Families in homes and rented flats need a free-standing household refrigerator with a freezer above the food compartment. It stands in a kitchen against a wall, runs day and night for years, and is cleaned and loaded by people who will not read instructions. They want to set the food temperature, to favour one compartment over the other, and never to scrape ice or empty water. The outside must not sweat in a humid summer. Two people carry it in, level it on an uneven floor and plug it into an ordinary earthed outlet.

It is a middle-priced product: cost matters on every part, but not at the expense of a door that sags. We plan 100,000 a year. The maker is a general appliance factory with metalworking, plastics, finishing, insulation, tube and electronics departments, and the usual suppliers of motors, glass, wire goods, castings and electrical parts.

| Need | Target or limit |
|---|---|
| Outside, with handles and all that stands out behind | at most 1,800 high, 850 wide, 700 mm deep |
| Space before shelves and baskets, clear of equipment | food 200 L, freezer 65 L or more |
| Platter to lie flat on a food shelf | 560 x 250 mm |
| Bottles to stand in the door | 2 L, 105 mm across, 320 mm tall |
| Temperatures in a room of 16 to 32 °C | food 3 to 5 °C, freezer -18 °C |
| Load on each shelf | 150 N |
| Door opening | 105 degrees or more, to a stop that takes 100 N at the door's free edge |
| Pull to open, at the middle of a grip | at most 70 N |
| Levelling at each front corner | 7 mm or more |
| Stability | stands with 23 kg on the free edge of the open food door |
| Mass, empty | at most 80 kg |
| Supply | 115 V, 60 Hz, earthed 15 A outlet |

**Design reasoning**

**What the kitchen asks of the cabinet**

1. **Heat sets the cooling.** In a 32 °C room the food walls pass about 2.4 m² x 28 K x 0.022 / 0.045 m = 33 W, and the freezer's 1.1 m² x 50 K x 0.022 / 0.05 m = 24 W. Gaskets, door openings and the fan add to these 57 W. I choose a bought compressor with 160 W of cooling at -25 °C, so that it rests between runs.

2. **The platter sets the width.** The cabinet is 760 mm wide, which leaves a food shelf 621 mm wide at its narrow rear. A 650 mm cabinet could regain most of its volume by growing to the 1,800 mm limit, but its shelf would be only 511 mm wide. The price of width is a wide door, which tips the cabinet more easily.

3. **The compressor sits in a step behind the drawer.** A machine bay under the whole floor would lift the food compartment's front floor from 85 to about 300 mm, and the cabinet from 1,630 to 1,845 mm. The step costs about 24 L instead.

**Cold without scraping**

4. **One finned evaporator and one fan serve both rooms.** Cold plates in the freezer walls would need no fan, but frost would build up where the user must scrape it. A second evaporator would need its own defrosting. Here four copper hairpins carry 50 aluminium fins at 8 mm pitch, which leaves room for frost. A 100 mm fan blows into the freezer and down three ducts to the food; four ducts return the air. A hand-turned dial throttles the downward path.

5. **Defrosting is automatic.** A 150 W heater snaps into the fins. Its surface load is 150 W / (π x 0.65 x 43.6 cm) = 1.7 W/cm², so it stays 38 mm from the liner, with an aluminium shield below and behind. A 72 °C fuse is in its circuit. The trough falls 4 degrees from each end to a central spout, warmed by a 20 W foil. A hose leads to a 1.3 L tray, where the hot discharge line dries the water.

6. **The condenser hangs on the back.** A condenser foamed into the side walls would save depth, but would warm the insulation and bury any leak. The rear one keeps the whole depth at 608 mm. From it the warm liquid runs round the freezer's mouth and behind the cross rail, against sweating. The condenser's plate is hemmed all round, for a little more sheet and a folding step: a bare 0.5 mm edge would cut whoever carries the cabinet.

7. **Electronics hold the food temperature.** One button steps through five settings, shown by five LEDs. Thermistors read the food compartment and the evaporator; relays switch compressor and heater. In the model both boards are still bare.

**A thin shell that foam makes stiff**

8. **Steel outside, polystyrene inside, polyurethane between.** The outer sheets are 0.5 mm. Another 0.5 mm over some 4.8 m² would add 4.8 x 3.9 = 19 kg and break the mass limit. Side foam is 42 mm at the food compartment's mouth and 58 mm at the freezer's, where the temperature difference is greater.

9. **The liners slide into channels.** Roll-formed strips, spot-welded into the shell, hold their edges while the foam is poured. The HIPS liners are 2.5 mm for food and 1.5 mm for the freezer, with 2 degrees of draft. Formed ribs carry the shelves.

10. **Screws need anchors.** Foam and thin liner hold no thread, so ABS anchors with wings are foamed in behind every liner screw. Hinge bolts enter tapped 5 mm steel plates.

**Doors that seal, open and stop**

11. **Magnets seal and latch.** The strip pulls 25 N a metre. The food door's 3.5 m gives 88 N, or 32 Nm about the pin 364 mm from the middle; at the grip's 534 mm this is 60 N. The freezer's 2.3 m gives 21 Nm.

12. **Each door has its own grip cap.** The food door's cap is turned over, and its scoop falls at the left. Upright on the freezer door, the same cap would save a mould, but its scoop would fall at the hinge side, where opening takes 21 / 0.194 = 108 N. The freezer door's cap therefore has its scoop at the left, where 21 / 0.534 = 39 N frees the magnets. The finger pocket runs right across in both, so that the two moulds differ only in the scoop.

13. **Hinges are 3 mm S355 with 7.8 mm pins in acetal bushes.** Slots let each hinge shift 2 mm either way. A 4 mm steel stop under each door meets the hinge at 120 degrees. With 100 N at the free edge, 746 mm from the pin, the contact 20 mm from the pin sees 100 x 746 / 20 = 3.7 kN, too much for a moulded lug on a plastic cap.

14. **Feet and rollers.** Two M8 feet level the front; two rollers carry the back. Each 25 mm stud runs in a 12 mm nut. Lowered 8 mm, it still has 6.5 mm of thread. A 5 kg steel plate under the compressor base helps to hold the rear down when a door is loaded.

**Food within reach**

15. **Clear polystyrene fittings.** The half shelf is the weakest: 150 N spread over 627 mm gives 11.8 Nm, and its section modulus of about 1,250 mm³ gives 9 to 10 MPa. The door rack is 109 mm wide inside at its mouth, with 352 mm from its floor to the basket above.

**Making 100,000 a year**

- Shell panels and door skins: blanked or punched from coil, folded, corners rolled; bends have an inside radius of one thickness. The condenser plate is punched, louvred and hemmed.
- Liners: vacuum-formed, trimmed, pierced; they need draft and rounded ribs.
- Caps, shelves, trays and housings: injection-moulded, with walls mostly 2 to 2.5 mm and draft of 0.5 to 1 degree. Housings of the main board, door switch and lamp holder are flame-retardant ABS.
- Hinges, stops and plates: stamped and zinc-plated; pins and lugs are cold-headed. The ballast plate is sawn from 150 x 15 mm flat bar, drilled, tapped and zinc-plated.
- TPE gaskets and PVC retainers: extruded and mitred; gasket corners are welded.
- Tubes: bent, with brazed sockets.
- Foam: poured in fixtures, the cabinet's through two 30 mm ports in the back; small holes vent the air.
- Bought: compressor, fan motor, heaters, fuse, sensors, drier, lamp, switch, cord, fasteners.

**Putting it together**

1. Weld the channels into shell and floor. Stick anchors, plates and switch box in place.
2. Slide in the freezer liner, rivet the mullion, lay the warm loop, then slide in the food liner.
3. Fit ducts, hose, suction line and harness; close back and floor; tape the seams and pour the foam.
4. Add rear legs, main board and condenser, then raise the base with ballast, compressor and drip tray. Braze the lines.
5. Fit trough, shield and evaporator; braze, evacuate and charge.
6. Fit fan, grille, control box and interior fittings.
7. Foam the doors and add bushes, stops and gaskets. Fit the centre hinge, the food door and the lower hinges with the feet, then the freezer door and the upper hinge.
8. Test cooling, defrosting and electrical safety.

**Check against the brief**

- Outside: met, 1,630 x 765 x 608 mm, or 622 mm deep with the plug hanging behind, and about 690 mm once the front feet have moved forward.
- Space: met, about 242 L for food and 74 L in front of the freezer's rear panel.
- Platter: met, the full food shelf's flat deck is at least 617 mm wide and 291 mm deep.
- Bottles: met, with only 1 mm to spare across, just above the rack's bevelled floor; as only 265 mm is open above its rim, a tall bottle goes in leaning sideways.
- Temperatures and freedom from sweating: to be tested, as is the liner's temperature behind the heater's shield. One miss is already foreseeable: in a 16 °C room the walls pass 14 and 16 W, not 33 and 24; with its only room sensor in the food, the freezer then runs short of cold until someone turns the dial. A freezer sensor and a motor-driven damper must be worked out.
- Shelf load: to be tested; the half shelf should sag about 6 mm.
- Door angle: met, 120 degrees. Stop strength: to be tested; I estimate 215 MPa in the stop plate, against a yield of 355. Its two screws also pass about 75 Nm / 0.093 m = 0.8 kN into the plastic cap, which is the weaker spot. Its bosses must be calculated, as must the lower hinge's bolts: 75 Nm / 0.05 m = 1.5 kN pulls along their slots.
- Opening pull: not shown. The magnets alone take 60 N at the food door's scoop and 39 N at the freezer door's, against 70 N; suction after closing and hinge friction must be measured, and may call for a weaker strip.
- Levelling: met, 8 mm.
- Stability: missed. I estimate that 190 N on the open food door tips the empty cabinet, and 120 N with both doors open and loaded, against 225 N. The ballast's 49 N x 0.44 m = 22 Nm is worth 29 N of this. Before release the front feet must also move 100 mm forward, on stronger and lower brackets: this adds 961 N x 0.1 m = 96 Nm, where (225 - 120) N x 0.746 m = 78 Nm is missing. The brackets have still to be worked out: they must pass under the door stop's screws, which swing 30 mm above the floor, keep the levelling, and lead up to 961 N x 0.136 m = 131 Nm into the base rails if one foot takes all. The feet will then stand some 70 mm before the doors, and a prototype must prove the sum.
- Mass: to be tested, about 75 kg estimated with foam at 35 g/L and the 5 kg of ballast, plus perhaps 1 kg in the feet's new brackets.
- Supply: met in voltage, current and earthing: the motors, heaters and lamp are rated for 115 to 125 V, together take 325 W / 115 V = 2.8 A of the 15 A, and the plug is earthed. The orders for compressor and fan must still name 60 Hz.
- Years of use: to be tested, with sag of the loaded doors, creep of the shelves and drying of the defrost water.
- Cost: open until parts, tools and labour are priced.

I accept a drawer without runners, one height for the freezer shelf and compressor seats without sleeves. The model doesn't have the forward feet and their brackets yet: its front feet still stand under the doors, on the lower hinges.

design.py (build123d, millimetres) builds the pieces and their assembly, and ends with product, the parts list, where each made piece names the folder of its shop programs. Its other words: bodies: what moves as one, the first standing still; joins: how the copies of a body hold; joints: a tree, each at 0 in the pose drawn; after: joints that move first; holds_by: the pair that keeps a setting, or hand, or load; stops: copies that meet at the end of a range; followers: pushed along until they touch; cables: drawn only; order: each copy with the way it comes from, and how far; show: about six seconds of the product at work; comes_out: pulls right out; limbs: a latch, tab or flap that bends as part of its piece; carries: the load of its use; yearly: how many are made in a year; spec: the ratings, loads, sizes and flows of such a product. Part 1 of 4:

FILE: design.py
"""Top-freezer refrigerator: fan-cooled, self-defrosting, 115 V. The cabinet's front face is y = 0."""
from functools import cache
from math import acos, asin, cos, degrees, radians, sin, tan

from build123d import *


# Cabinet
WIDTH, DEPTH, BASE_Z, TOP_Z = 760, 480, 33, 1614
SHEET, CORNER_R = 0.5, 10  # every sheet is bent at a radius of its thickness, but for the rolled corners and the condenser plate's hem
FLANGE, REAR_FLANGE, LIP, SEAM = 32, 18, 15, 12
BAY_Y, BAY_Z, SILL_Z = 300, 250, 78  # compressor bay and the sill under the food compartment
RAIL_Z = (1076, 1165)
BASE_T, BASE_LAP, BASE_LIP = 1.6, 30, 24
CHANNEL, CHANNEL_T, CHANNEL_Y = (268, 60, 25), 2, 5  # base rails
GROOVE_LIP, GROOVE_LEG, GROOVE_PLAY = 22, 14, 0.2  # the channels for the liners and the back are strips welded in, and not folds of the wrapper
FOOD_CHANNEL_Z, FREEZER_CHANNEL_Z, BACK_CHANNEL_Z, CHANNEL_RAIL_L = (47, 1063), (1166, 1600), (266, 1600), 580
MULLION_X, MULLION_BAND, MULLION_JOG = 364, (1092, 1149), 4.5
FLOOR_FLANGE_Y, RELIEF = (4, 296), 1.5  # the wrapper's sides are turned in over the floor
RIVET_D, RIVET_HOLE, RIVET_HEAD, RIVET_BULB = 3.2, 3.3, (6.7, 1.3), 4.6
FILL_D, FILL_PORTS, VENT_D, VENTS = 30, (335, 900), 2, [(335, 280), (335, 1120), (335, 1570)]  # for the foam, on both sides of the back
HALF, BACK_Y = WIDTH / 2, DEPTH - SHEET

# Liners
LINER_BACK, LINER_DRAFT, LINER_FLANGE_X, LINER_LAP = 430, 2, 366, 10
LINER_R, LINER_SIDE_R, MOUTH_R, TOOL_MARGIN = 15, 12, 7, 150
FOOD = dict(half=335, floor=85, ceiling=1066, edges=(FOOD_CHANNEL_Z[0], RAIL_Z[0] + LINER_LAP), ribs=(360, 530, 612, 694), step=(252, 300),
            wall=2.5)
FREEZER = dict(half=320, floor=1172, ceiling=1556, edges=(RAIL_Z[1] - LINER_LAP, FREEZER_CHANNEL_Z[1]), ribs=(1335,), step=None, wall=1.5)
ROOMS = {"food": FOOD, "freezer": FREEZER}
RIB_Y, RIB_T, RIB_OUT, RIB_R, RIB_ROOT_R, RIB_DRAFT = 80, 26, 28, 12, 9, 1.5
DUCT_D, DUCT_WALL, DUCT_PLAY, PORT_D = 25, 1.5, 0.1, 22  # the ports pass the harness's plugs
SUPPLY_DUCTS, RETURN_DUCTS = [(x, 336) for x in (-30, 0, 30)], [(x, 385) for x in (-232, -200, 200, 232)]

# Doors
DOOR_BACK, DOOR_FRONT, BOW_R, BOW_ANGLE, DOOR_R = -12, -103, 2200, 9.6, 14
FOOD_DOOR_Z, FREEZER_DOOR_Z = (38, 1121), (1133, 1618)
CAP_T, END_CAP_H, GRIP_CAP_H, END_CAP_BEVEL = 2.2, 18, 37, 6
CAP_LAP = 6
GRIP_X, GRIP_SAG = (5, 335), 18
POCKET_W = 22  # finger room behind both doors' grips
BADGE_SIZE, BADGE_X, BADGE_Z, BADGE_T = (118, 46), 258, 1526, 2
# Inside of the doors
PANEL_T, SEAL_INSET, GASKET_X, SLOT_W, SLOT_H, WING = 1.5, 26, 364, 10.4, 7.7, (11, 2.5)  # the gasket snaps into a retainer between liner and shell
RETAINER_ROOM = [(3, 0), (3, -PANEL_T), (4, -PANEL_T), (4, -6.5)]  # half of it
RETAINER_SECTION = [(SLOT_W / 2, 0), (SLOT_W / 2, -SLOT_H), (-SLOT_W / 2, -SLOT_H), (-SLOT_W / 2, -WING[1]), (-WING[0], -WING[1]), (-WING[0], -PANEL_T),
                    (-SLOT_W / 2, -PANEL_T), (-SLOT_W / 2, 0), *[(-u, v) for u, v in RETAINER_ROOM], *RETAINER_ROOM[::-1]]
SHELL_X, SHELL_H = GASKET_X + SLOT_W / 2, SEAL_INSET - SLOT_W / 2
DYKE_X, DYKE_W, DYKE_H, DYKE_BEVEL, DYKE_DRAFT, LUG_OUT, LUG_T = 296, 35, 60, 6, 3, 26, 24
FOOD_PANEL = dict(door=FOOD_DOOR_Z, dyke=(100, 1052), lugs=(480, 820, 950))
FREEZER_PANEL = dict(door=FREEZER_DOOR_Z, dyke=(1186, 1542), lugs=(1305, 1435))
GASKET_W, GASKET_H, GASKET_WALL, MAGNET = 18, -DOOR_BACK, 0.6, (9, 3)  # the magnet's pull seals; the bellows give 2 either way
SLEEVE_X, SLEEVE_Z = MAGNET[0] / 2 + GASKET_WALL, GASKET_H - GASKET_WALL - MAGNET[1]
GASKET_SECTION = [(2, -5.5), (3.8, -3), (3.8, -1.6), (2.9, -1.6), (2.9, 0), (GASKET_W / 2, 0),  # half of it: the dart,
                  (GASKET_W / 2, 0.9), (3.7, 3.3), (8.6, 5.8), (SLEEVE_X, 8.1), (SLEEVE_X, GASKET_H)]  # the bellows and the magnet's sleeve
GASKET_ROOMS = [[(1.4, -4.6), (2.6, -2.8), (2, -2), (2, -0.2)], [(7.4, 0.6), (7.4, 1), (2.3, 3.3), (7.4, 5.8), (4.4, SLEEVE_Z - GASKET_WALL)],
                [(MAGNET[0] / 2, SLEEVE_Z), (MAGNET[0] / 2, SLEEVE_Z + MAGNET[1])]]
BASKET, BOTTLE_RACK, PEG_D, PEG_HOLE_D, PEG_TILT, PEG_X, PEG_Y = (456, 90, 75), (456, 114, 90), 4, 6, 35, 249, 31

# Hinges and feet
FOOT_X, FOOT_D, FOOT_H, FOOT_RIBS = 334, 72, 29, 12
PIN_X, PIN_Y, SWING = 364, -36, 120
HINGE_T, HINGE_DROP, NOSE, BOLT_PITCH, END_PLAY = 3, 5, 10, 50, 1.4  # of the freezer door; the long door has 3 under the centre hinge
BOLT_SLOT, BOLT_HOLE, WASHER_T = (9.5, 5.5, 2.5), 7, 1  # each hinge shifts 2 either way, to line the doors up
BACKING, CENTRE_PLATE, CENTRE_PLATE_X, BACKING_T = (74, 24), (200, 36), 264, 5
PIN_D, PIN_SEAT_D, PIN_L, COLLAR_D, UPPER_COLLAR_D, UPPER_COLLAR_T = 7.8, 8, 15, 17, 13, 1.5
BUSH_D, BUSH_L, BUSH_FLANGE_D, BUSH_FLANGE_T, PLUG_T = 12, 18, 17, 1, 1.6
STOP_T, STOP_R, STOP_HUB_R, STOP_SCREWS, STOP_LUG_D, STOP_LUG_H, STOP_SHANK_D = 4, 25, 15, (80, 105), 10, 3.5, 6
COLLAR_T = HINGE_DROP - BUSH_FLANGE_T
LOWER_HINGE_Z, CENTRE_HINGE_Z = BASE_Z - HINGE_T, FREEZER_DOOR_Z[0] - HINGE_DROP - HINGE_T
UPPER_HINGE_Z = FREEZER_DOOR_Z[1] + BUSH_FLANGE_T + UPPER_COLLAR_T + END_PLAY
UPPER_BOLTS = [(355, 32 + k * BOLT_PITCH) for k in (0, 1)]  # all hinge bolts go in with thread lock
CENTRE_Z = 1113
CENTRE_BOLTS = [(280 + k * BOLT_PITCH, CENTRE_Z) for k in (0, 1)]
LOWER_BOLT_Y = (20, 20 + BOLT_PITCH)
COVER_PEGS, COVER_H = [(357, 48), (357, 66)], 16
STUD_Z, STUD_L, FOOT_NUT_H, FOOT_PITCH = 7.5, 25, 12, 1.25
ROLLER_X, ROLLER_D, ROLLER_W, ROLLER_REACH, AXLE_D, AXLE_L = 344, 36, 35, 22, 6, 45
LEG_T, LEG_W, LEG_Z, LEG_FORK_Z, LEG_DEPTHS, LEG_SCREW_X, LEG_SCREW_Z = 2, 40, (8, 222), 36, (32, 14), 368, (47, 100, 155, 208)

# Mouldings and screws
WALL, DRAFT, LEAST_DRAFT = 2.5, 1, 0.5
PILOT, CLEAR, BOSS_D = 3.2, 4.5, 8.5  # for tapping screws 4.2
SMALL_PILOT, SMALL_BOSS_D = 2.2, 6.5  # for tapping screws 2.9
ANCHOR_W, ANCHOR_L, ANCHOR_WING, ANCHOR_HOLE = 26, 17, (33, 1.6), 6.5

# Fittings
SHELF_H, SHELF_GAP, SHELF_RIB_PITCH = 26, 10, 61
SHELF_PEG_Y, SHELF_PEG_IN, SHELF_PEG_L, SHELF_HOLE_D, SHELF_HOLE_TILT = 290, 13, 4, 6, 30  # a peg under each side drops into a hole in the rib
COVER_Y, HALF_SHELF_Y, FOOD_SHELF_Y, FREEZER_SHELF_Y = (84, 407), (257, 407), (112, 407), (100, 312)  # jugs stand before the half shelf
DRAWER, CHILLER, DRIP_TRAY, ICE_BIN, EGG_TRAY = (576, 170, 275), (600, 290, 60), (200, 150, 50), (116, 190, 80), (300, 60, 25)
TRAY_R, TRAY_RIM, DRAWER_EDGE, GUIDE_PLAY, GATE_RECESS = 25, 6, 16, 1.5, (12, 0.6)
CHILLER_Y, CHILLER_Z, CHILLER_RIM, CHILLER_TRAVEL = 100, 925, (624, 305), 200
RUNNER_Y, RUNNER_L, RUNNER_T, RUNNER_GAP, RUNNER_SCREW_X, CATCH_L, CATCH_H = 254, 296, 3, 9, 100, 14, 2
ICE_AT, ICE_OUT, ICE_BIN_AT, ICE_TRAY, ICE_LUG_X, ICE_LUG_T = (208, 1490), 62, (-243, 208), (88, 172), 30, 3
KNOB_D, ICE_PIVOT_D, ICE_PEG, ICE_SPINDLE_D, ICE_ARMS, ICE_ARM_T, ICE_PLATE, ICE_SCREWS = 40, 12, (14, 10), 20, (-106, 100), 4, (-17, 17, 3), (80, 0)
ICE_SUPPORT, ICE_LIFT, ICE_EDGE, ICE_PLAY, ICE_TRAVEL = (50, 12), 6.2, 5, 0.3, 150  # the holder slides in its support, clear of the screws' heads
DRIP_TRAY_AT, DRIP_PEG_X, TRAP_D, TRAP_H = (-212, 402), 60, 34, 20

# Evaporator, fan and air ways
COIL_D, COIL_SEAT_D, LINK_D, TUBE_WALL, SOCKET = 8, 7.95, 6.5, 0.7, 8
COIL_Y, COIL_Z, COIL_PITCH, COIL_X, COIL_LEVELS = 389, 1316, 32, 220, 4
COIL_HOLES = [(s * COIL_PITCH / 2, (k - (COIL_LEVELS - 1) / 2) * COIL_PITCH) for k in range(COIL_LEVELS) for s in (-1, 1)]
FINS, FIN_PITCH, FIN_T, FIN_W, FIN_Z, FIN_LOCK = 50, 8, 0.2, 60, (-88, 64), 30
FIN_BAFFLE = (40, 20)  # above this height the fins reach back to the liner, so that no air passes behind them
HEATER_D, HEATER_Y, HEATER_DROP, HEATER_X, HEATER_BARB = 6.5, 0, 76, 218, 0.4
SHIELD_X, SHIELD_TOP, SHIELD_RISE, SHIELD_SLOTS, SHIELD_SLOT, SHIELD_SLOT_IN = 200, 1300, 2, 7, (40, 6), 10
PROBE_D, PROBE_SEAT_D, PROBE_SLIT, PROBE_L, PROBE_Z = 6.5, 6.41, (14, 1.6), 28, 32
HANGER_X, HANGER_T, HANGER_H, HANGER_SCREW = 204, 1, 172, (228, 74)
LINE_X, LINE_Y, OUTLET_X, OUTLET_RISE, STUB_FRONT, STUB_R = 250, 455, 239, 30, 357, 14
STUB_Y, INLET_Z, OUTLET_Z = 379, 1410, 1480  # the lines are brazed on here, inside the freezer and 50 clear of its walls
TROUGH, TROUGH_Z, TROUGH_FALL, SPOUT_Y, SPOUT_D, SPOUT_BORE, SPOUT_L = (550, 73, 30), 1194, 4, 394, 19, 15, 20
FOIL, HOSE_D, HOSE_Y, HOSE_R = (500, 60, 0.5), 22, 450, 30
TROUGH_SCREWS = [(x, 1234) for x in (-150, 150)]
FAN_Z, FAN_D, FAN_BLADES, FAN_PITCH, HUB_D, HUB_H, HUB_SEAT = 1460, 100, 4, 20, 24, 20, 8
MOTOR_Y, MOTOR_STUDS, MOTOR_STUD_L, SHAFT_D, SHAFT_L, BRACKET_T, BRACKET_SCREW_X = 395, 38, 10, 4, 40, 1, 54
GRILLE_Y, PLENUM = 318, 30
GRILLE_SCREWS = [(x, z) for x in (-280, 280) for z in (1243, 1500)]
SHROUD_HEAD, SHROUD_STEM, SHROUD_SCREWS = (500, 136), 104, [(-75, FAN_Z), (75, FAN_Z)]
DIAL_Z, DIAL_D, DIAL_T, DIAL_TURN, VANE_R, SPIGOT_D, SPIGOT_H = 1275, 106, 2, 90, (7, 47.5), 7.8, 2.6
SPACER_Z, WING_T, WING_Y, STUB_SLOT, SPACER_PEGS = (1290, 1385), 16, 424, (230, 258), [(-130, 1330), (130, 1330)]

# Compressor and condenser
COMPRESSOR_Y, MOUNTS, SEAT_H, MOUNT_T, MOUNT_HOLE = 388, (170, 70), 16, 3, 16
PORT_X, PORT_Z, DISCHARGE_D = 60, 175, 6.35
CONDENSER_D, CONDENSER_Y, CONDENSER_Z, CONDENSER_END, PASSES, PASS_PITCH = 4.76, 499, (400, 1320), 322, 6, 90
CONDENSER_X, PLATE_MARGIN = (PASSES - 1) * PASS_PITCH / 2, 25
CONDENSER_PLATE = (2 * (CONDENSER_X + PLATE_MARGIN), CONDENSER_Z[1] - CONDENSER_Z[0] + 2 * PLATE_MARGIN)
LOUVRE, LOUVRE_ROWS, LOUVRE_PITCH, HOOK_D = (60, 8, 4), 18, 45, 6
HEM, HEM_CLIP = 8, 15
BALLAST, BALLAST_Y, BALLAST_SCREW = (285, 150, 15), 402, 50  # 5 kg of steel under the compressor base
STANDOFF_X, STANDOFF_SCREW, STANDOFF_LAP = 2 * PASS_PITCH, 16, 15
LOOP_X, LOOP_Y, LOOP_Z, LOOP_END, LOOP_R = 360, (420, 390), (1159, 1190, 1600), 185, 12  # the warm tube behind the door frame
DRIER_L, DRIER_D, CAPILLARY_D, CAPILLARY_BORE = 90, 19, 2, 0.6

# Electrics
BOX, BOX_Z, BOX_SCREW_X, LAMP_X, DISPLAY_X, SENSOR_AT = (340, 100, 115), 985, 182, -105, 105, (120, -33)
COLD_ROOM, COLD_WALL = (88, 72, 38), 10  # the cold air's way through the control box
HOLDER_D, LAMP_COVER, LAMP_SCREW_X = 24, (70, 70, 62), 44
BOARD_T, DISPLAY, DISPLAY_SCREW_X, DISPLAY_GAP = 1.6, (90, 36), 39, 8
LED_X, BUTTON_X, SWITCH_H = [-27 + 9 * k for k in range(5)], 24, 5
KEY_X, KEY_W, KEY_L, KEY_GAP = DISPLAY_X + BUTTON_X, 10, 24, 0.5
MAIN_BOARD, BOARD_HOLES, BOARD_GAP = (140, 90), (130, 80), 8
CASE, CASE_AT, CASE_SCREW_X, LID_SCREW_X = (180, 110, 42), (222, 110), 50, 79
CORD_AT, HARNESS_AT, HARNESS_W, HARNESS_Y, RISER_AT, EARTH_AT = (-58, -14), (20, 46), 10, 468, (290, 455), (200, 440)
SHELL_EARTH, RAIL_EARTH, HANGER_EARTH, TAG_T = (370, BAY_Z - LIP / 2), (-310, CENTRE_Z), (-HEATER_DROP, 24), 0.8
MAINS_PLUGS, MAINS_PITCH = {"supply": (-54, -34), "loads": (-36, -34)}, 7.92  # no two plugs are alike
LOAD_PINS = {"lamp": (0, 1), "compressor": (2, 3), "fan": (2, 3), "heater": (4, 3)}  # live and neutral
SIGNAL_PLUGS, SIGNAL_PITCH = {"food sensor": (54, -20), "defrost sensor": (54, -8), "display": (30, 38)}, 2.5
DISPLAY_PLUG = (-20, -11)
SWITCH_AT, SWITCH_BODY, SWITCH_TRAVEL, SWITCH_BOX, SWITCH_BOX_X = (-250, CENTRE_Z), (24, 12, 28), 7, (96, 26, 60), -278

CUT, KEEP = Mode.SUBTRACT, Mode.INTERSECT
UP, DOWN = (Align.CENTER, Align.CENTER, Align.MIN), (Align.CENTER, Align.CENTER, Align.MAX)


def slope(angle):
    return tan(radians(angle))


def both(x, *rest):
    return [(-x, *rest), (x, *rest)]


def mirrored(half):
    return half + [(-u, v) for u, v in reversed(half)]


def to_front(x, y, z):
    """Stands a piece on a wall: its z points to the front, its y up."""
    return Location(Plane((x, y, z), (1, 0, 0), (0, -1, 0)))


def to_back(x, y, z):
    """Its z points to the back, its y up."""
    return Location(Plane((x, y, z), (-1, 0, 0), (0, 1, 0)))


def to_right(x, y, z):
    """Its z points to the right, its y up."""
    return Location(Plane((x, y, z), (0, 1, 0), (1, 0, 0)))


def to_side(room, side, y, z):
    """On a liner's left (-1) or right (1) wall: its z points into the room, its x to the back."""
    lean = slope(LINER_DRAFT)
    return Location(Plane((side * wall_x(room, y), y, z), (-side * lean, 1, 0), (-side, -lean, 0)))


def wall_x(room, y):
    return room["half"] - (y - SHEET) * slope(LINER_DRAFT)


def spot(place, *at):
    return tuple((place * Pos(*at)).position)


def rounded(length, width, radius, at=(0, 0)):
    with BuildSketch() as plan:
        with Locations(at):
            RectangleRounded(length, width, radius) if radius else Rectangle(length, width)
    return plan.face()


def disc(diameter, at=(0, 0)):
    return Face(Wire.make_circle(diameter / 2, Plane((*at, 0))))


def hexagon_plan(flats):
    with BuildSketch() as plan:
        RegularPolygon(flats / 2, 6, major_radius=False)
    return plan.face()


def rounding(before, corner, after, radius):
    """Start, end and arc of a rounded corner."""
    into, out = (corner - before).normalized(), (after - corner).normalized()
    lead = radius * slope(into.get_angle(out) / 2)
    start, end = corner - into * lead, corner + out * lead
    return start, end, Edge.make_tangent_arc(start, into, end) if radius else None


def outline(corners):
    """A face through corners (x, y), or (x, y, radius) where they are rounded."""
    points = [Vector(c[:2]) for c in corners]
    edges = [rounding(points[k - 1], points[k], points[(k + 1) % len(points)], sum(c[2:])) for k, c in enumerate(corners)]
    lines = [Edge.make_line(a[1], b[0]) for a, b in zip(edges, edges[1:] + edges[:1])]
    face = Face(Wire([e for (_, _, arc), line in zip(edges, lines) for e in (arc, line) if e]))
    return face if face.normal_at().Z > 0 else -face


def drafted(plan, z, height, draft=DRAFT, edge=0, bevel=False):
    """The plan raised from z (lowered, if height is negative), narrowing by the draft; its far edge is rounded or bevelled."""
    way = 1 if height > 0 else -1
    body = Solid.extrude(Pos(0, 0, z) * plan, (0, 0, height))
    body = body.draft(body.faces().sort_by(Axis.Z)[1:-1], Plane((0, 0, z), z_dir=(0, 0, way)), draft)
    rim = body.faces().sort_by(Axis.Z)[::way][-1].edges()
    return body.chamfer(edge, None, rim) if bevel else body.fillet(edge, rim) if edge else body


def rods(places, diameter, z, height):
    return [Solid.make_cylinder(diameter / 2, abs(height), Plane((*at, min(z, z + height)))) for at in places]


def pilots(places, z, depth, diameter=PILOT):
    """Cored holes, with their mouths at z."""
    return [drafted(disc(diameter, at), z, depth, LEAST_DRAFT) for at in places]


def shell(size, radius, z=0, way=-1, wall=WALL, edge=5, bevel=True):
    """The outside of a drafted tub with its mouth at z, and its room."""
    length, width, height = size
    return [drafted(rounded(length - 2 * t, width - 2 * t, radius - t), z, way * (height - t), DRAFT, edge - t * (0.6 if bevel else 1), bevel) for t in (0, wall)]


def bent_strip(points, t, x0, x1):
    """Sheet from x0 to x1, bent along a middle line of (y, z)."""
    with BuildPart() as strip:
        with BuildSketch(Plane.YZ.offset(x0)):
            with BuildLine():
                FilletPolyline(*points, radius=1.5 * t)
            trace(line_width=t)
        extrude(amount=x1 - x0, dir=(1, 0, 0))
    return strip.part


def centre_line(points, radius):
    """Straights and bends through the corner points."""
    points, edges = [Vector(p) for p in points], []
    start = points[0]
    for before, corner, after in zip(points, points[1:], points[2:]):
        begin, end, arc = rounding(before, corner, after, radius)
        edges += [Edge.make_line(start, begin), arc] if (begin - start).length > 0.01 else [arc]
        start = end
    return edges + [Edge.make_line(start, points[-1])]


def tube_room(points, radius, diameter):
    """What a foamed-in tube takes; square at its bends"""
    rooms = []
    for edge in centre_line(points, radius):
        straight = edge.geom_type == GeomType.LINE
        section = disc(diameter + DUCT_PLAY) if straight else rounded(diameter + 0.5, diameter + 0.5, 0)
        rooms.append(Solid.sweep(Plane(edge @ 0, x_dir=None if straight else edge.normal(), z_dir=edge % 0) * section, edge))
    return rooms


def tube(points, radius, diameter, wall=0):
    edges = centre_line(points, radius)
    with BuildPart() as bent:
        with BuildSketch(Plane(edges[0] @ 0, z_dir=edges[0] % 0)):
            Circle(diameter / 2)
            if wall:
                Circle(diameter / 2 - wall, mode=CUT)
        sweep(path=Wire(edges))
    return bent.part


def turned(half_section):
    """A round piece from its (radius, z) outline."""
    with BuildPart() as body:
        with BuildSketch(Plane.XZ):
            Polygon(*half_section, align=None)
        revolve(axis=Axis.Z)
    return body.part

def ring(bore, outside, height):
    return turned([(bore / 2, 0), (outside / 2, 0), (outside / 2, height), (bore / 2, height)])


# ---------------------------------------------------------------- cabinet
LOWER_BOLTS = [(x, y) for x in (-FOOT_X, FOOT_X) for y in LOWER_BOLT_Y]
BASE_SCREWS = [(x, BAY_Y - BASE_LAP / 2) for x in (-250, 0, 250)]
LEG_SCREWS = [at for z in LEG_SCREW_Z for at in both(LEG_SCREW_X, z)]  # the lowest pair also holds the compressor base
MULLION_RIVETS = [at for z in (1135, 1145) for at in both(HALF - FLANGE + 8, z)]
FLOOR_RIVETS = [at for y in (60, 160, 260) for at in both(HALF - LIP + 7, y)]
BACK_RIVETS = [(x, BAY_Z - LIP / 2) for x in (-300, -100, 100, 300)]
STANDOFF_SCREWS = [at for s in (1, -1) for at in both(STANDOFF_X, (sum(CONDENSER_Z) + s * CONDENSER_PLATE[1]) / 2 + s * STANDOFF_SCREW)]

CASE_SCREWS = [(CASE_AT[0] + x, z) for x, z in both(CASE_SCREW_X, CASE_AT[1])]
HANGER_SCREWS = [(x, COIL_Z + z) for s in (-1, 1) for x, z in both(HANGER_SCREW[0], s * HANGER_SCREW[1])]
FREEZER_SCREWS = TROUGH_SCREWS + HANGER_SCREWS + both(BRACKET_SCREW_X, FAN_Z) + GRILLE_SCREWS
BOX_SCREWS = both(BOX_SCREW_X, BOX_Z)
CAPILLARY_Y = LINE_Y - (COIL_D + CAPILLARY_D) / 2  # it is soldered along the suction line, which cools it
BAY_PORTS = [((LINE_X, CAPILLARY_Y), CAPILLARY_D), ((PORT_X, LINE_Y), COIL_D), ((DRIP_TRAY_AT[0], HOSE_Y), HOSE_D), *[((LOOP_X, y), CONDENSER_D) for y in LOOP_Y]]
FREEZER_PORT, FOOD_PORT = (150, 1420), (140, BOX_Z + 25)  # the harness leaves the foam here
FREEZER_HOLES = [(*at, ANCHOR_HOLE) for at in FREEZER_SCREWS] + [(LINE_X, INLET_Z, CAPILLARY_D + 0.5), (LINE_X, OUTLET_Z, COIL_D + 0.5), (*FREEZER_PORT, PORT_D)]
FOOD_HOLES = [(*at, ANCHOR_HOLE) for at in BOX_SCREWS] + [(*FOOD_PORT, PORT_D)]
SUPPORT_PLACE, RUNNER_PLACES = to_side(FREEZER, -1, *ICE_AT), [to_side(FOOD, s, RUNNER_Y, CHILLER_Z) for s in (-1, 1)]
SUPPORT_SEATS, RUNNER_SEATS = [SUPPORT_PLACE * Pos(at) for at in both(*ICE_SCREWS)], [place * Pos(at) for place in RUNNER_PLACES for at in both(RUNNER_SCREW_X, 0)]
DUCT_Z = (BOX_Z + BOX[1] / 2 - 7, FREEZER["floor"] + 13.5)
DUCTS = SUPPLY_DUCTS + RETURN_DUCTS
CHANNEL_PLACES = [Pos(x, 0, BASE_Z + SHEET) * Rot(0, 0, 90) for x in (-FOOT_X, FOOT_X)]
BACKING_HOLES = both(BOLT_PITCH / 2, 0)
BACKING_PLACES = [Pos(UPPER_BOLTS[0][0], UPPER_BOLTS[0][1] + BOLT_PITCH / 2, TOP_Z - SHEET) * Rot(0, 180, 90),
                  *[place * Pos(sum(LOWER_BOLT_Y) / 2, 0, CHANNEL_T) for place in CHANNEL_PLACES]]
CENTRE_HOLES = [(CENTRE_PLATE_X - x, 0) for x, z in CENTRE_BOLTS]
CENTRE_PLACE, SWITCH_BOX_PLACE = to_back(CENTRE_PLATE_X, 2 * SHEET, CENTRE_Z), to_back(SWITCH_BOX_X, 2 * SHEET, CENTRE_Z)
PLUG_PLACES = [to_back(x, BACK_Y, z) for x, z in both(*FILL_PORTS)]
ANCHORS = {
    "freezer": [to_back(x, LINER_BACK + FREEZER["wall"], z) for x, z in FREEZER_SCREWS],
    "food": [to_back(x, LINER_BACK + FOOD["wall"], z) for x, z in BOX_SCREWS],
    **{key: [seat * Rot(180, 0, 0) * Pos(0, 0, room["wall"] * cos(radians(LINER_DRAFT))) for seat in seats]
       for key, room, seats in (("ice", FREEZER, SUPPORT_SEATS), ("left", FOOD, RUNNER_SEATS[:2]), ("right", FOOD, RUNNER_SEATS[2:]))},
    "back": [to_front(x, BACK_Y - SHEET, z) for x, z in STANDOFF_SCREWS],
    "floor": [Pos(*at, BASE_Z + SHEET) for at in BASE_SCREWS],
    "bay": [to_front(x, BAY_Y - SHEET, z) for x, z in CASE_SCREWS]}
ANCHOR_PLACES = sum(ANCHORS.values(), [])
LINER_PLACE = to_back(0, SHEET, 0)
RIVET_PLACES = {"mullion": [to_front(x, 0, z) for x, z in MULLION_RIVETS], "floor": [Pos(*at, BASE_Z) * Rot(180, 0, 0) for at in FLOOR_RIVETS],
                "back": [to_back(x, BACK_Y, z) for x, z in BACK_RIVETS]}
FOOD_GROOVE, FREEZER_GROOVE, BACK_GROOVE = (t + GROOVE_PLAY for t in (FOOD["wall"], FREEZER["wall"], SHEET))


def channel_place(wall, inward, groove, rear=False):
    """The middle of a channel's heel, on a wall at (x, z): its y points along the leg into the cabinet, its z along the lip."""
    y, leg = (BACK_Y - groove, -1) if rear else (SHEET + groove, 1)
    return Location(Plane((wall[0], y, wall[1]), Vector(0, leg, 0).cross(Vector(inward)), inward))


def side_channels(span, groove, rear=False):
    return [channel_place((s * (HALF - SHEET), sum(span) / 2), (-s, 0, 0), groove, rear) for s in (-1, 1)]


CHANNELS = {  # length, width of the groove, place
    "food": [(FOOD_CHANNEL_Z[1] - FOOD_CHANNEL_Z[0], FOOD_GROOVE, place) for place in side_channels(FOOD_CHANNEL_Z, FOOD_GROOVE)],
    "freezer": [(FREEZER_CHANNEL_Z[1] - FREEZER_CHANNEL_Z[0], FREEZER_GROOVE, place) for place in side_channels(FREEZER_CHANNEL_Z, FREEZER_GROOVE)],
    "back": [(BACK_CHANNEL_Z[1] - BACK_CHANNEL_Z[0], BACK_GROOVE, place) for place in side_channels(BACK_CHANNEL_Z, BACK_GROOVE, True)],
    "rail": [(CHANNEL_RAIL_L, groove, channel_place((0, z), (0, 0, up), groove, rear))
             for z, up, groove, rear in ((TOP_Z - SHEET, -1, FREEZER_GROOVE, False), (TOP_Z - SHEET, -1, BACK_GROOVE, True), (BASE_Z + SHEET, 1, FOOD_GROOVE, False))]}


def through_wall(holes, y, length):
    """Holes (x, z, diameter) from y toward the back."""
    return [Solid.make_cylinder(d / 2, length, Plane((x, y, z), z_dir=(0, 1, 0))) for x, z, d in holes]


def cabinet_face(inset, bottom):
    x, top, radius = HALF - inset, TOP_Z - inset, CORNER_R + SHEET - inset
    return outline([(-x, bottom), (x, bottom), (x, top, radius), (-x, top, radius)])


def floor_flanges():
    x, z = HALF - SHEET / 2, BASE_Z + 1.5 * SHEET
    return [Rot(0, 0, 90) * bent_strip([(s * x, z + 2 * RELIEF), (s * x, z), (s * (HALF - LIP), z)], SHEET, *FLOOR_FLANGE_Y) for s in (-1, 1)]


def make_wrapper():
    """Sides and top in one sheet; its flanges are mitred where the corners are rolled."""
    with BuildPart() as wrapper:
        for inset, mode in ((0, Mode.ADD), (SHEET, CUT)):
            body = to_back(0, inset, 0) * Solid.extrude(cabinet_face(inset, BASE_Z - inset), (0, 0, DEPTH - 2 * inset))
            rims = [e for e in body.edges() if e.bounding_box().size.Y < 0.1 and e.center().Z > BASE_Z]
            add(body.fillet(2 * SHEET - inset, rims), mode=mode)
        notch = CORNER_R + 2
        for y, flange in ((0, FLANGE), (DEPTH, REAR_FLANGE)):
            with BuildSketch(Plane.XZ.offset(-y)):
                mitre = [(flange, flange + 1), (notch - 1, notch), (notch, notch - 1), (flange + 1, flange)]
                Polygon(*mirrored([(HALF - flange, 0)] + [(HALF - back, TOP_Z - down) for back, down in mitre]), align=None)
            extrude(amount=2 * SHEET, both=True, mode=CUT)
            with Locations(*both(HALF, y, TOP_Z)):
                Box(2 * notch, 4, 2 * notch, mode=CUT)  # bend relief
        with Locations(*both(HALF, sum(FLOOR_FLANGE_Y) / 2, BASE_Z)):
            Box(4, FLOOR_FLANGE_Y[1] - FLOOR_FLANGE_Y[0] + 2 * RELIEF, 2 * RELIEF, align=UP, mode=CUT)
        add(floor_flanges())
        add(rods(UPPER_BOLTS, BOLT_HOLE, TOP_Z, -SHEET) + rods(FLOOR_RIVETS, RIVET_HOLE, BASE_Z, 2 * SHEET), mode=CUT)
        add(through_wall([(*at, CLEAR) for at in LEG_SCREWS + [SHELL_EARTH]], BACK_Y, SHEET) + through_wall([(*at, RIVET_HOLE) for at in MULLION_RIVETS], 0, SHEET), mode=CUT)
    return wrapper.part


LIP_HOLES = [(*SHELL_EARTH, CLEAR)] + [(*at, RIVET_HOLE) for at in BACK_RIVETS]


def make_back_panel():
    """The cabinet lies on its face and is filled through the two large holes; the small ones let the air out."""
    holes = [(*at, ANCHOR_HOLE) for at in STANDOFF_SCREWS] + [(*at, FILL_D) for at in both(*FILL_PORTS)] + [(*at, VENT_D) for vent in VENTS for at in both(*vent)]
    with BuildPart() as panel:
        add(to_back(0, BACK_Y - SHEET, 0) * Solid.extrude(cabinet_face(1.5, BAY_Z - LIP), (0, 0, SHEET)))
        add(through_wall(holes + LIP_HOLES, BACK_Y - SHEET, SHEET), mode=CUT)
    return panel.part


def side_seams():
    """The flanges with which the bay's wall and its ceiling lie against the wrapper's sides."""
    section, gap = mirrored([(1.5 * SHEET - HALF, SEAM), (1.5 * SHEET - HALF, SHEET / 2)]), 4
    runs = (((0, BAY_Y - SHEET, BASE_Z), (0, 0, 1), (0, 1, 0), BAY_Z - BASE_Z), ((0, BAY_Y, BAY_Z), (0, 1, 0), (0, 0, 1), DEPTH - BAY_Y))
    return [Plane(start, along, up) * bent_strip(section, SHEET, gap, length - gap) for start, along, up, length in runs]


def make_bottom_panel():
    """Sill, floor, and the wall and ceiling of the compressor bay."""
    mid, rear = SHEET / 2, BACK_Y - 1.5 * SHEET
    line = [(mid, SILL_Z), (mid, BASE_Z + mid), (BAY_Y - mid, BASE_Z + mid), (BAY_Y - mid, BAY_Z + mid), (rear, BAY_Z + mid), (rear, BAY_Z - LIP)]
    with BuildPart() as panel:
        add([bent_strip(line, SHEET, 1.5 - HALF, HALF - 1.5), *side_seams()])
        with Locations(*both(HALF, 0, BASE_Z)):
            Box(2 * FLANGE + 0.4, 5, 2 * SILL_Z, mode=CUT)  # room for the wrapper's flanges
        add(rods(LOWER_BOLTS, BOLT_HOLE, BASE_Z, SHEET) + rods(BASE_SCREWS, ANCHOR_HOLE, BASE_Z, SHEET) + rods([RISER_AT], PORT_D, BAY_Z, SHEET), mode=CUT)
        add([hole for at, d in BAY_PORTS for hole in rods([at], round(d + 2), BAY_Z, SHEET)] + rods(FLOOR_RIVETS, RIVET_HOLE, BASE_Z, SHEET), mode=CUT)
        add(through_wall([(*at, ANCHOR_HOLE) for at in CASE_SCREWS], BAY_Y - SHEET, SHEET) + through_wall(LIP_HOLES, rear - mid, SHEET), mode=CUT)
    return panel.part


def make_cross_rail():
    with BuildPart() as rail:
        with BuildSketch(Plane.XZ):
            with Locations((0, sum(RAIL_Z) / 2)):
                RectangleRounded(WIDTH - 2 * FLANGE - 0.4, RAIL_Z[1] - RAIL_Z[0], 1)
            with Locations(*CENTRE_BOLTS):
                Circle(BOLT_HOLE / 2, mode=CUT)
            with Locations(RAIL_EARTH):
                Circle(CLEAR / 2, mode=CUT)
            with Locations(SWITCH_AT):
                RectangleRounded(*SWITCH_BODY[:2], 1, mode=CUT)
        extrude(amount=-SHEET)
    return rail.part


def liner_channel(kind):
    """Its leg is spot-welded to the wall; between its lip and the flange before it stands the edge of a liner, or of the back."""
    half, mid = CHANNELS[kind][0][0] / 2, SHEET / 2
    return bent_strip([(GROOVE_LEG, mid), (mid, mid), (mid, GROOVE_LIP)], SHEET, -half, half)


def make_food_channel():
    return liner_channel("food")


def make_freezer_channel():
    return liner_channel("freezer")


def make_back_channel():
    return liner_channel("back")


def make_channel_rail():
    return liner_channel("rail")


def channel_room(length, groove):
    """A channel with its groove, which the foam doesn't enter."""
    section = [(-groove, 0), (GROOVE_LEG, 0), (GROOVE_LEG, SHEET), (SHEET, SHEET), (SHEET, GROOVE_LIP), (-groove, GROOVE_LIP)]
    return Solid.extrude(Plane.YZ.offset(-length / 2) * outline(section), (length, 0, 0))


MULLION_LINE = [(1.5 * SHEET + out, z) for out, z in ((FOOD_GROOVE, RAIL_Z[0]), (FOOD_GROOVE, MULLION_BAND[0] - MULLION_JOG), (0, MULLION_BAND[0]),
                                                      (0, MULLION_BAND[1]), (FREEZER_GROOVE, MULLION_BAND[1] + MULLION_JOG), (FREEZER_GROOVE, RAIL_Z[1]))]


def make_mullion_channel():
    """Spot-welded behind the cross rail, and riveted behind the wrapper's flanges. Its joggled edges hold the two liners."""
    with BuildPart() as mullion:
        add(bent_strip(MULLION_LINE, SHEET, -MULLION_X, MULLION_X))
        holes = [(*at, BOLT_HOLE) for at in CENTRE_BOLTS] + [(*at, RIVET_HOLE) for at in MULLION_RIVETS] + [(*RAIL_EARTH, CLEAR)]
        add(through_wall(holes, SHEET, SHEET), mode=CUT)
        extrude(Plane.XZ * rounded(SWITCH_BODY[0] + 6, SWITCH_BODY[1] + 6, 1, SWITCH_AT), 2 * SHEET, dir=(0, 1, 0), mode=CUT)
    return mullion.part


def mullion_room():
    section = [(0, RAIL_Z[0]), *[(y + SHEET / 2, z) for y, z in MULLION_LINE], (0, RAIL_Z[1])]
    return Solid.extrude(Plane.YZ.offset(-MULLION_X) * outline(section), (2 * MULLION_X, 0, 0))


def switch_box_body():
    return shell(SWITCH_BOX, 5, way=1, wall=2, edge=3)[0].fuse(Solid.extrude(rounded(SWITCH_BOX[0] + 8, SWITCH_BOX[1] + 8, 6), (0, 0, 2)))


def make_switch_box():
    """Keeps the foam off the door switch, its receptacles and the cross rail's earth stud."""
    with BuildPart() as box:
        add(switch_box_body())
        add([shell(SWITCH_BOX, 5, way=1, wall=2, edge=3)[1]] + rods([(0, 0)], 5, SWITCH_BOX[2], -2), mode=CUT)
    return box.part


def backing(size, holes=()):
    """Foamed in behind a hinge, and tapped M5 for its bolts. Tape holds it there and shuts its holes."""
    with BuildPart() as plate:
        extrude(rounded(*size, 5), BACKING_T, dir=(0, 0, 1))
        for hole in rods(holes, 5, 0, BACKING_T):
            add(hole, mode=CUT)
    return plate.part


@cache
def make_backing_plate():
    return backing(BACKING, BACKING_HOLES)


def make_centre_plate():
    return backing(CENTRE_PLATE, CENTRE_HOLES)


def channel():
    (length, width, height), t = CHANNEL, CHANNEL_T
    section = mirrored([(width / 2 - t, t), (width / 2 - t, height), (width / 2, height), (width / 2, 0)])
    return Solid.extrude(Plane.YZ.offset(CHANNEL_Y) * outline(section), (length, 0, 0))


def make_base_rail():
    """A length of stock channel, which spreads a foot's load into the foam."""
    with BuildPart() as rail:
        add(channel())
        add(rods([(y, 0) for y in LOWER_BOLT_Y], BOLT_HOLE, 0, CHANNEL_T), mode=CUT)
    return rail.part


def floor_z(room, y):
    return room["floor"] + (y - SHEET) * slope(LINER_DRAFT)


def rib_top(z, y):
    return z + RIB_T / 2 + (y - RIB_Y) * slope(RIB_DRAFT)


@cache
def liner_form(name, grow=0, blends=True):
    """The shape that a liner is drawn over, on its base plate; grown by the wall, the liner's outside. z runs into the cabinet."""
    half, floor, ceiling, ribs, step = (ROOMS[name][key] for key in ("half", "floor", "ceiling", "ribs", "step"))
    deep, rise = LINER_BACK - SHEET + grow, slope(LINER_DRAFT)
    low, high, side, radius = floor - grow, ceiling + grow, half + grow, LINER_R + grow
    profile = [(low, 0), (low + deep * rise, deep, radius), (high - deep * rise, deep, radius), (high, 0)]
    if step:
        y, z = step[0] - SHEET + grow, step[1] - grow
        profile[1:2] = [(low + y * rise, y, radius), (z, y, LINER_R - grow), (z + (deep - y) * rise, deep, radius)]
    with BuildPart() as form:
        extrude(Plane.YZ * outline(profile), side, both=True)
        extrude(Plane.XZ * outline(mirrored([(side, 0), (side - (deep + 1) * rise, deep + 1)])), high + 1, dir=(0, 1, 0), mode=KEEP)
        sides = [f for f in form.faces() if abs(f.normal_at().X) > 0.99]
        corners = [e for f in sides for e in f.edges() if e.center().Z > 1]
        fillet(corners, LINER_SIDE_R + grow) if blends else chamfer(corners, (LINER_SIDE_R + grow) / 2)
        length = LINER_BACK + 10 - RIB_Y
        spread = length * slope(RIB_DRAFT) - grow
        rib = drafted(rounded(2 * (RIB_OUT + spread), RIB_T + 2 * spread, 0), RIB_Y - SHEET + length, grow - length, RIB_DRAFT)
        crests = [e for e in rib.edges() if e.center().Z < deep]
        rib = rib.fillet(RIB_R - grow, crests) if blends else rib.chamfer(RIB_R - grow, None, crests)
        add([Pos(*at) * rib for z in ribs for at in both(half - RIB_Y * rise, z)], mode=CUT)
        if blends:
            fillet(creases(form.part, lambda p: p.Z > 1), RIB_ROOT_R + grow)
        with Locations((0, (floor + ceiling) / 2, grow)):
            Box(2 * (half + TOOL_MARGIN), ceiling - floor + 2 * TOOL_MARGIN, 20, align=DOWN)
        fillet(creases(form.part, lambda p: abs(p.Z - grow) < 0.01 and abs(p.X) < half + 10 and floor - 10 < p.Y < ceiling + 10), MOUTH_R - grow)
    return form.part


def creases(body, where):
    """The sharp edges of a body whose middles satisfy where."""
    faces = {}
    for face in body.faces():
        for edge in face.edges():
            faces.setdefault(edge, []).append(face)
    return [e for e, f in faces.items() if len(f) == 2 and where(e @ 0.5) and f[0].normal_at(e @ 0.5).dot(f[1].normal_at(e @ 0.5)) < 0.99]


@cache
def liner_outside(name, blends=True):
    """A liner and all within it, trimmed at the flange."""
    low, high = ROOMS[name]["edges"]
    return liner_form(name, ROOMS[name]["wall"], blends) & Solid.extrude(rounded(2 * LINER_FLANGE_X, high - low, 0, (0, (low + high) / 2)), (0, 0, DEPTH))


def shelf_pegs(room):
    return both(wall_x(room, SHELF_PEG_Y) - SHELF_PEG_IN, SHELF_PEG_Y)

def shelf_seats(room):
    """The holes for the shelves' pegs; they lean into the room, so that the punch passes the rib above."""
    return [Pos(x, y, rib_top(z, y) - SHELF_PEG_L / 2) * Rot(0, s * SHELF_HOLE_TILT, 0) for z in room["ribs"] for s, (x, y) in zip((1, -1), shelf_pegs(room))]


def shelf_holes(room):
    return [seat * Solid.make_cylinder(SHELF_HOLE_D / 2, 12, Plane.XY.offset(-5)) for seat in shelf_seats(room)]

def liner(name, holes, seats, drains=()):
    with BuildPart() as shape:
        add(liner_outside(name))
        add(liner_form(name), mode=CUT)
        pierced = through_wall(holes, LINER_BACK - 5, 15) + rods(DUCTS, DUCT_D + DUCT_PLAY, DUCT_Z[0], DUCT_Z[1] - DUCT_Z[0] + 5) + shelf_holes(ROOMS[name])
        pierced += [seat * Solid.make_cylinder(ANCHOR_HOLE / 2, 10, Plane.XY.offset(-6)) for seat in seats] + rods(drains, HOSE_D + DUCT_PLAY, TROUGH_Z, -SPOUT_L)
        add([LINER_PLACE.inverse() * hole for hole in pierced], mode=CUT)
    return shape.part


def make_food_liner():
    return liner("food", FOOD_HOLES, RUNNER_SEATS)


def make_freezer_liner():
    return liner("freezer", FREEZER_HOLES, SUPPORT_SEATS, [(0, SPOUT_Y)])


def make_air_duct():
    return ring(DUCT_D - 2 * DUCT_WALL, DUCT_D, DUCT_Z[1] - DUCT_Z[0])


@cache
def anchor_body():
    wings = [Rot(0, 0, angle) * drafted(rounded(*ANCHOR_WING, 0), 2, ANCHOR_L - 4, LEAST_DRAFT) for angle in (45, -45)]
    return (Rot(0, 0, 45) * drafted(rounded(BOSS_D, BOSS_D, 0), 0, ANCHOR_L)).fuse(Solid.extrude(rounded(ANCHOR_W, ANCHOR_W, 0), (0, 0, 2)), *wings)


def make_screw_anchor():
    """Stuck behind a liner or a panel with its spigot in the hole, and foamed in; the wings keep it from turning.
    The corners of its six-sided pilot hole take what the thread displaces."""
    with BuildPart() as anchor:
        add([anchor_body()] + rods([(0, 0)], ANCHOR_HOLE - 0.2, 0, -SHEET))
        add(drafted(hexagon_plan(PILOT - 0.1), -SHEET, ANCHOR_L - 1.5, LEAST_DRAFT), mode=CUT)
    return anchor.part


@cache
def foam_room():
    """What lies between the steel and the liners."""
    with BuildPart() as room:
        add(LINER_PLACE * Solid.extrude(cabinet_face(SHEET, BASE_Z + SHEET), (0, 0, BACK_Y - 2 * SHEET)))
        add(Solid.make_box(WIDTH, DEPTH, BAY_Z + SHEET, Plane((-HALF, BAY_Y - SHEET, 0))), mode=CUT)
        add([LINER_PLACE * liner_outside(name, False) for name in ROOMS] + [place * make_fill_plug() for place in PLUG_PLACES], mode=CUT)
    return room.part


def make_cabinet_foam():
    """Polyurethane, poured round the channels, rails, plates, rivets, anchors, ducts and tubes."""
    with BuildPart() as foam:
        add(foam_room())
        add([place * channel() for place in CHANNEL_PLACES] + side_seams() + [SWITCH_BOX_PLACE * switch_box_body()], mode=CUT)
        add([place * channel_room(length, groove) for length, groove, place in sum(CHANNELS.values(), [])] + [mullion_room()] + floor_flanges(), mode=CUT)
        add([place * tail for place in RIVET_PLACES["mullion"] + RIVET_PLACES["floor"] for tail in rods([(0, 0)], RIVET_BULB, 0, -2 * SHEET - RIVET_D)], mode=CUT)
        add(shelf_holes(FOOD) + shelf_holes(FREEZER), mode=CUT)  # taped over from behind
        add([place * backing(BACKING) for place in BACKING_PLACES] + [CENTRE_PLACE * backing(CENTRE_PLATE)], mode=CUT)
        add([place * anchor_body() for place in ANCHOR_PLACES] + rods(DUCTS, DUCT_D, DUCT_Z[0], DUCT_Z[1] - DUCT_Z[0]), mode=CUT)
        for points, radius, diameter in ((FRAME_LOOP, LOOP_R, CONDENSER_D), (HOSE, HOSE_R, HOSE_D), (SUCTION, BEND_R, COIL_D), (CAPILLARY, CAPILLARY_R, CAPILLARY_D)):
            add(tube_room(points, radius, diameter), mode=CUT)
        plates = [(place, BACKING_HOLES) for place in BACKING_PLACES] + [(CENTRE_PLACE, CENTRE_HOLES)]
        add([place * tip for place, holes in plates for tip in rods(holes, 6, 0, 10)], mode=CUT)  # the bolts' tips press their own room
    return foam.part


MOUNT_PLACES = [(x, COMPRESSOR_Y + s * MOUNTS[1] / 2) for x in (-MOUNTS[0] / 2, MOUNTS[0] / 2) for s in (-1, 1)]
BALLAST_HOLES = [at for y in (-BALLAST_SCREW, BALLAST_SCREW) for at in both(BALLAST_SCREW, y)]
BALLAST_SCREWS = [(x, BALLAST_Y + y) for x, y in BALLAST_HOLES]


def make_compressor_base():
    z = BASE_Z - BASE_T / 2
    with BuildPart() as base:
        add(bent_strip([(BAY_Y - BASE_LAP, z), (DEPTH + BASE_T / 2, z), (DEPTH + BASE_T / 2, BASE_Z + BASE_LIP)], BASE_T, 2 - HALF, HALF - 2))
        with Locations(*both(HALF, DEPTH, BASE_Z)):
            Box(2 * (HALF - ROLLER_X + LEG_W / 2 + 6), 2 * (ROLLER_REACH + ROLLER_D / 2 + 8), 10, mode=CUT)  # room for the rollers
        pegs = [(DRIP_TRAY_AT[0] + x, y) for x, y in both(DRIP_PEG_X, DRIP_TRAY_AT[1])]
        for places, diameter in ((BASE_SCREWS + pegs + BALLAST_SCREWS, CLEAR), (MOUNT_PLACES, 6), ([EARTH_AT], 5.4)):
            add(rods(places, diameter, BASE_Z, -BASE_T), mode=CUT)
        add(through_wall([(*at, CLEAR) for at in LEG_SCREWS[:2]], DEPTH, BASE_T), mode=CUT)
    return base.part


def make_ballast_plate():
    """A length of flat bar, tapped M4 and screwed under the compressor base; it helps to keep the cabinet from tipping."""
    with BuildPart() as plate:
        Box(*BALLAST, align=UP)
        chamfer(plate.edges(), 1)
        for hole in rods(BALLAST_HOLES, 4, 0, BALLAST[2]):
            add(hole, mode=CUT)
    return plate.part


LEG_PLACES = [Location(Plane((s * ROLLER_X, BACK_Y, 0), (0, 0, -s), (0, -1, 0))) for s in (-1, 1)]
LEG_HOLES = [[(-s * z, LEG_SCREW_X - ROLLER_X) for z in LEG_SCREW_Z] for s in (-1, 1)]


def roller_leg(side, holes=()):
    """A post in a rear corner of the bay, tapped M4 and screwed to the wrapper's flange; its foot is a fork for a roller. y points outward."""
    (low, high), (deep, shallow), mid = LEG_Z, LEG_DEPTHS, (LEG_W - LEG_T) / 2
    with BuildPart() as leg:
        add(bent_strip(mirrored([(-mid, deep), (-mid, LEG_T / 2)]), LEG_T, low, high))
        extrude(Plane.XZ * outline([(low, -1), (high, -1), (high, shallow, 4), (LEG_FORK_Z + 10, deep, 10), (low, deep, 8)]), LEG_W, both=True, mode=KEEP)
        add(Solid.make_box(high, LEG_W, deep, Plane((LEG_FORK_Z, mid - 5, 0))), mode=CUT)
        edge, start = HALF - 2 - ROLLER_X, LEG_FORK_Z + 2 * LEG_T
        extrude(outline([(start, 0), (high, 0), (high, edge, 3), (start, edge, 3)]), LEG_T, dir=(0, 0, 1))
        add(through_wall([(ROLLER_D / 2, ROLLER_REACH, AXLE_D + 0.2)], -LEG_W, 2 * LEG_W), mode=CUT)
        if side > 0:
            mirror(about=Plane.YZ, mode=Mode.REPLACE)
        for hole in rods(holes, 4, 0, LEG_T):
            add(hole, mode=CUT)
    return leg.part


def make_left_leg():
    return roller_leg(-1, LEG_HOLES[0])


def make_right_leg():
    return roller_leg(1, LEG_HOLES[1])


def make_roller():
    half = ROLLER_W / 2
    with BuildPart() as roller:
        add(drafted(disc(ROLLER_D), 0, half - 0.5))
        add(drafted(disc(ROLLER_D - 2 * WALL - 0.5), half, WALL / 2 - half), mode=CUT)
        add([drafted(disc(AXLE_D + 2 * WALL + 0.5), 0, half)] + [Rot(0, 0, k * 60) * drafted(rounded(ROLLER_D - 3, 2, 0), 0, half - 2) for k in range(3)])
        add(pilots([(0, 0)], half, -half, AXLE_D + 0.6), mode=CUT)
        mirror(about=Plane.XY)
    return roller.part


# ---------------------------------------------------------------- doors
def door_plan(grow, back=DOOR_BACK, back_r=0):
    """The bowed section of a door."""
    apex = DOOR_FRONT + BOW_R - (BOW_R + grow) / cos(radians(BOW_ANGLE))
    x = HALF + grow
    y, rear = apex + x * slope(BOW_ANGLE), (back, back_r) if back_r else (back,)
    return outline([(-x, *rear), (-x, y, DOOR_R + grow), (0, apex, BOW_R + grow), (x, y, DOOR_R + grow), (x, *rear)])


def skin(height):
    with BuildPart() as sheet:
        with BuildSketch():
            add(door_plan(0, DOOR_BACK, 2 * SHEET))
            add(door_plan(-SHEET, DOOR_BACK - SHEET, SHEET), mode=CUT)
            with Locations((0, DOOR_BACK)):
                Rectangle(2 * SHELL_X, 4, mode=CUT)
        extrude(amount=height - END_CAP_H - GRIP_CAP_H + 2 * CAP_LAP)
    return sheet.part


def make_food_door_skin():
    return skin(FOOD_DOOR_Z[1] - FOOD_DOOR_Z[0])


def make_freezer_door_skin():
    return skin(FREEZER_DOOR_Z[1] - FREEZER_DOOR_Z[0])


def cap_room(height):
    """The hollow of a door cap; its rear wall reaches to the gasket's slot, and at the ends to the skin."""
    room = drafted(door_plan(0.2, back=DOOR_BACK + 5), height, CAP_T - height, LEAST_DRAFT)
    y, ends = DOOR_BACK - PANEL_T - 0.4 + 10, height - CAP_LAP
    walls = [drafted(rounded(WIDTH + 20, 20, 0, (0, y)), 0, min(SHELL_H, ends))] + [drafted(rounded(20, 20, 0, at), 0, ends) for at in both(SHELL_X + 10, y) if ends > SHELL_H]
    return room.cut(*walls)


def cap_bosses():
    """Ribbed seats for a bush at either end, bosses for the door stop's screws, and their holes."""
    seats, screws = both(PIN_X, PIN_Y), [(PIN_X - x, PIN_Y) for x in STOP_SCREWS]
    bosses = [drafted(disc(BUSH_D + 5, at), 1, BUSH_L + 1.5) for at in seats] + [drafted(disc(BOSS_D, at), 1, 16) for at in screws]
    inside = Solid.extrude(door_plan(1, back=DOOR_BACK - 1), (0, 0, END_CAP_H))
    bosses += [drafted(rounded(*rib, 0, at), 1, 10, LEAST_DRAFT) & inside for at in seats for rib in ((1.5, 90), (50, 1.5))]
    return bosses, pilots(seats, 0, BUSH_L + 0.5, BUSH_D) + pilots(screws, 0, 15)


@cache
def make_end_cap():
    """Closes the top of the upper door and, turned over, the bottom of the lower."""
    bosses, holes = cap_bosses()
    with BuildPart() as cap:
        add(drafted(door_plan(CAP_T + 0.2), END_CAP_H - END_CAP_BEVEL, END_CAP_BEVEL - END_CAP_H, LEAST_DRAFT, edge=1.5))
        add(drafted(door_plan(CAP_T + 0.2), END_CAP_H - END_CAP_BEVEL, END_CAP_BEVEL, 11))
        add(cap_room(END_CAP_H), mode=CUT)
        add(bosses + [drafted(rounded(2 * SHELL_X - 0.4, 1.6, 0, (0, DOOR_BACK - 0.8)), END_CAP_H - CAP_LAP, SHELL_H - END_CAP_H + CAP_LAP, LEAST_DRAFT)])
        add(holes, mode=CUT)
    return cap.part


def finger_pocket(grow):
    with BuildSketch() as plan:
        with Locations((0, DOOR_FRONT + BOW_R)):
            Circle(BOW_R + grow / 2 - 0.3)
            Circle(BOW_R - POCKET_W - grow, mode=CUT)
        with Locations((0, DOOR_FRONT)):
            Rectangle(2 * GRIP_X[1] + 12 + 2 * grow, 200, mode=KEEP)
        fillet(plan.vertices(), 4 + grow)
    return drafted(plan.face(), 0, GRIP_CAP_H - CAP_LAP - CAP_T + grow)
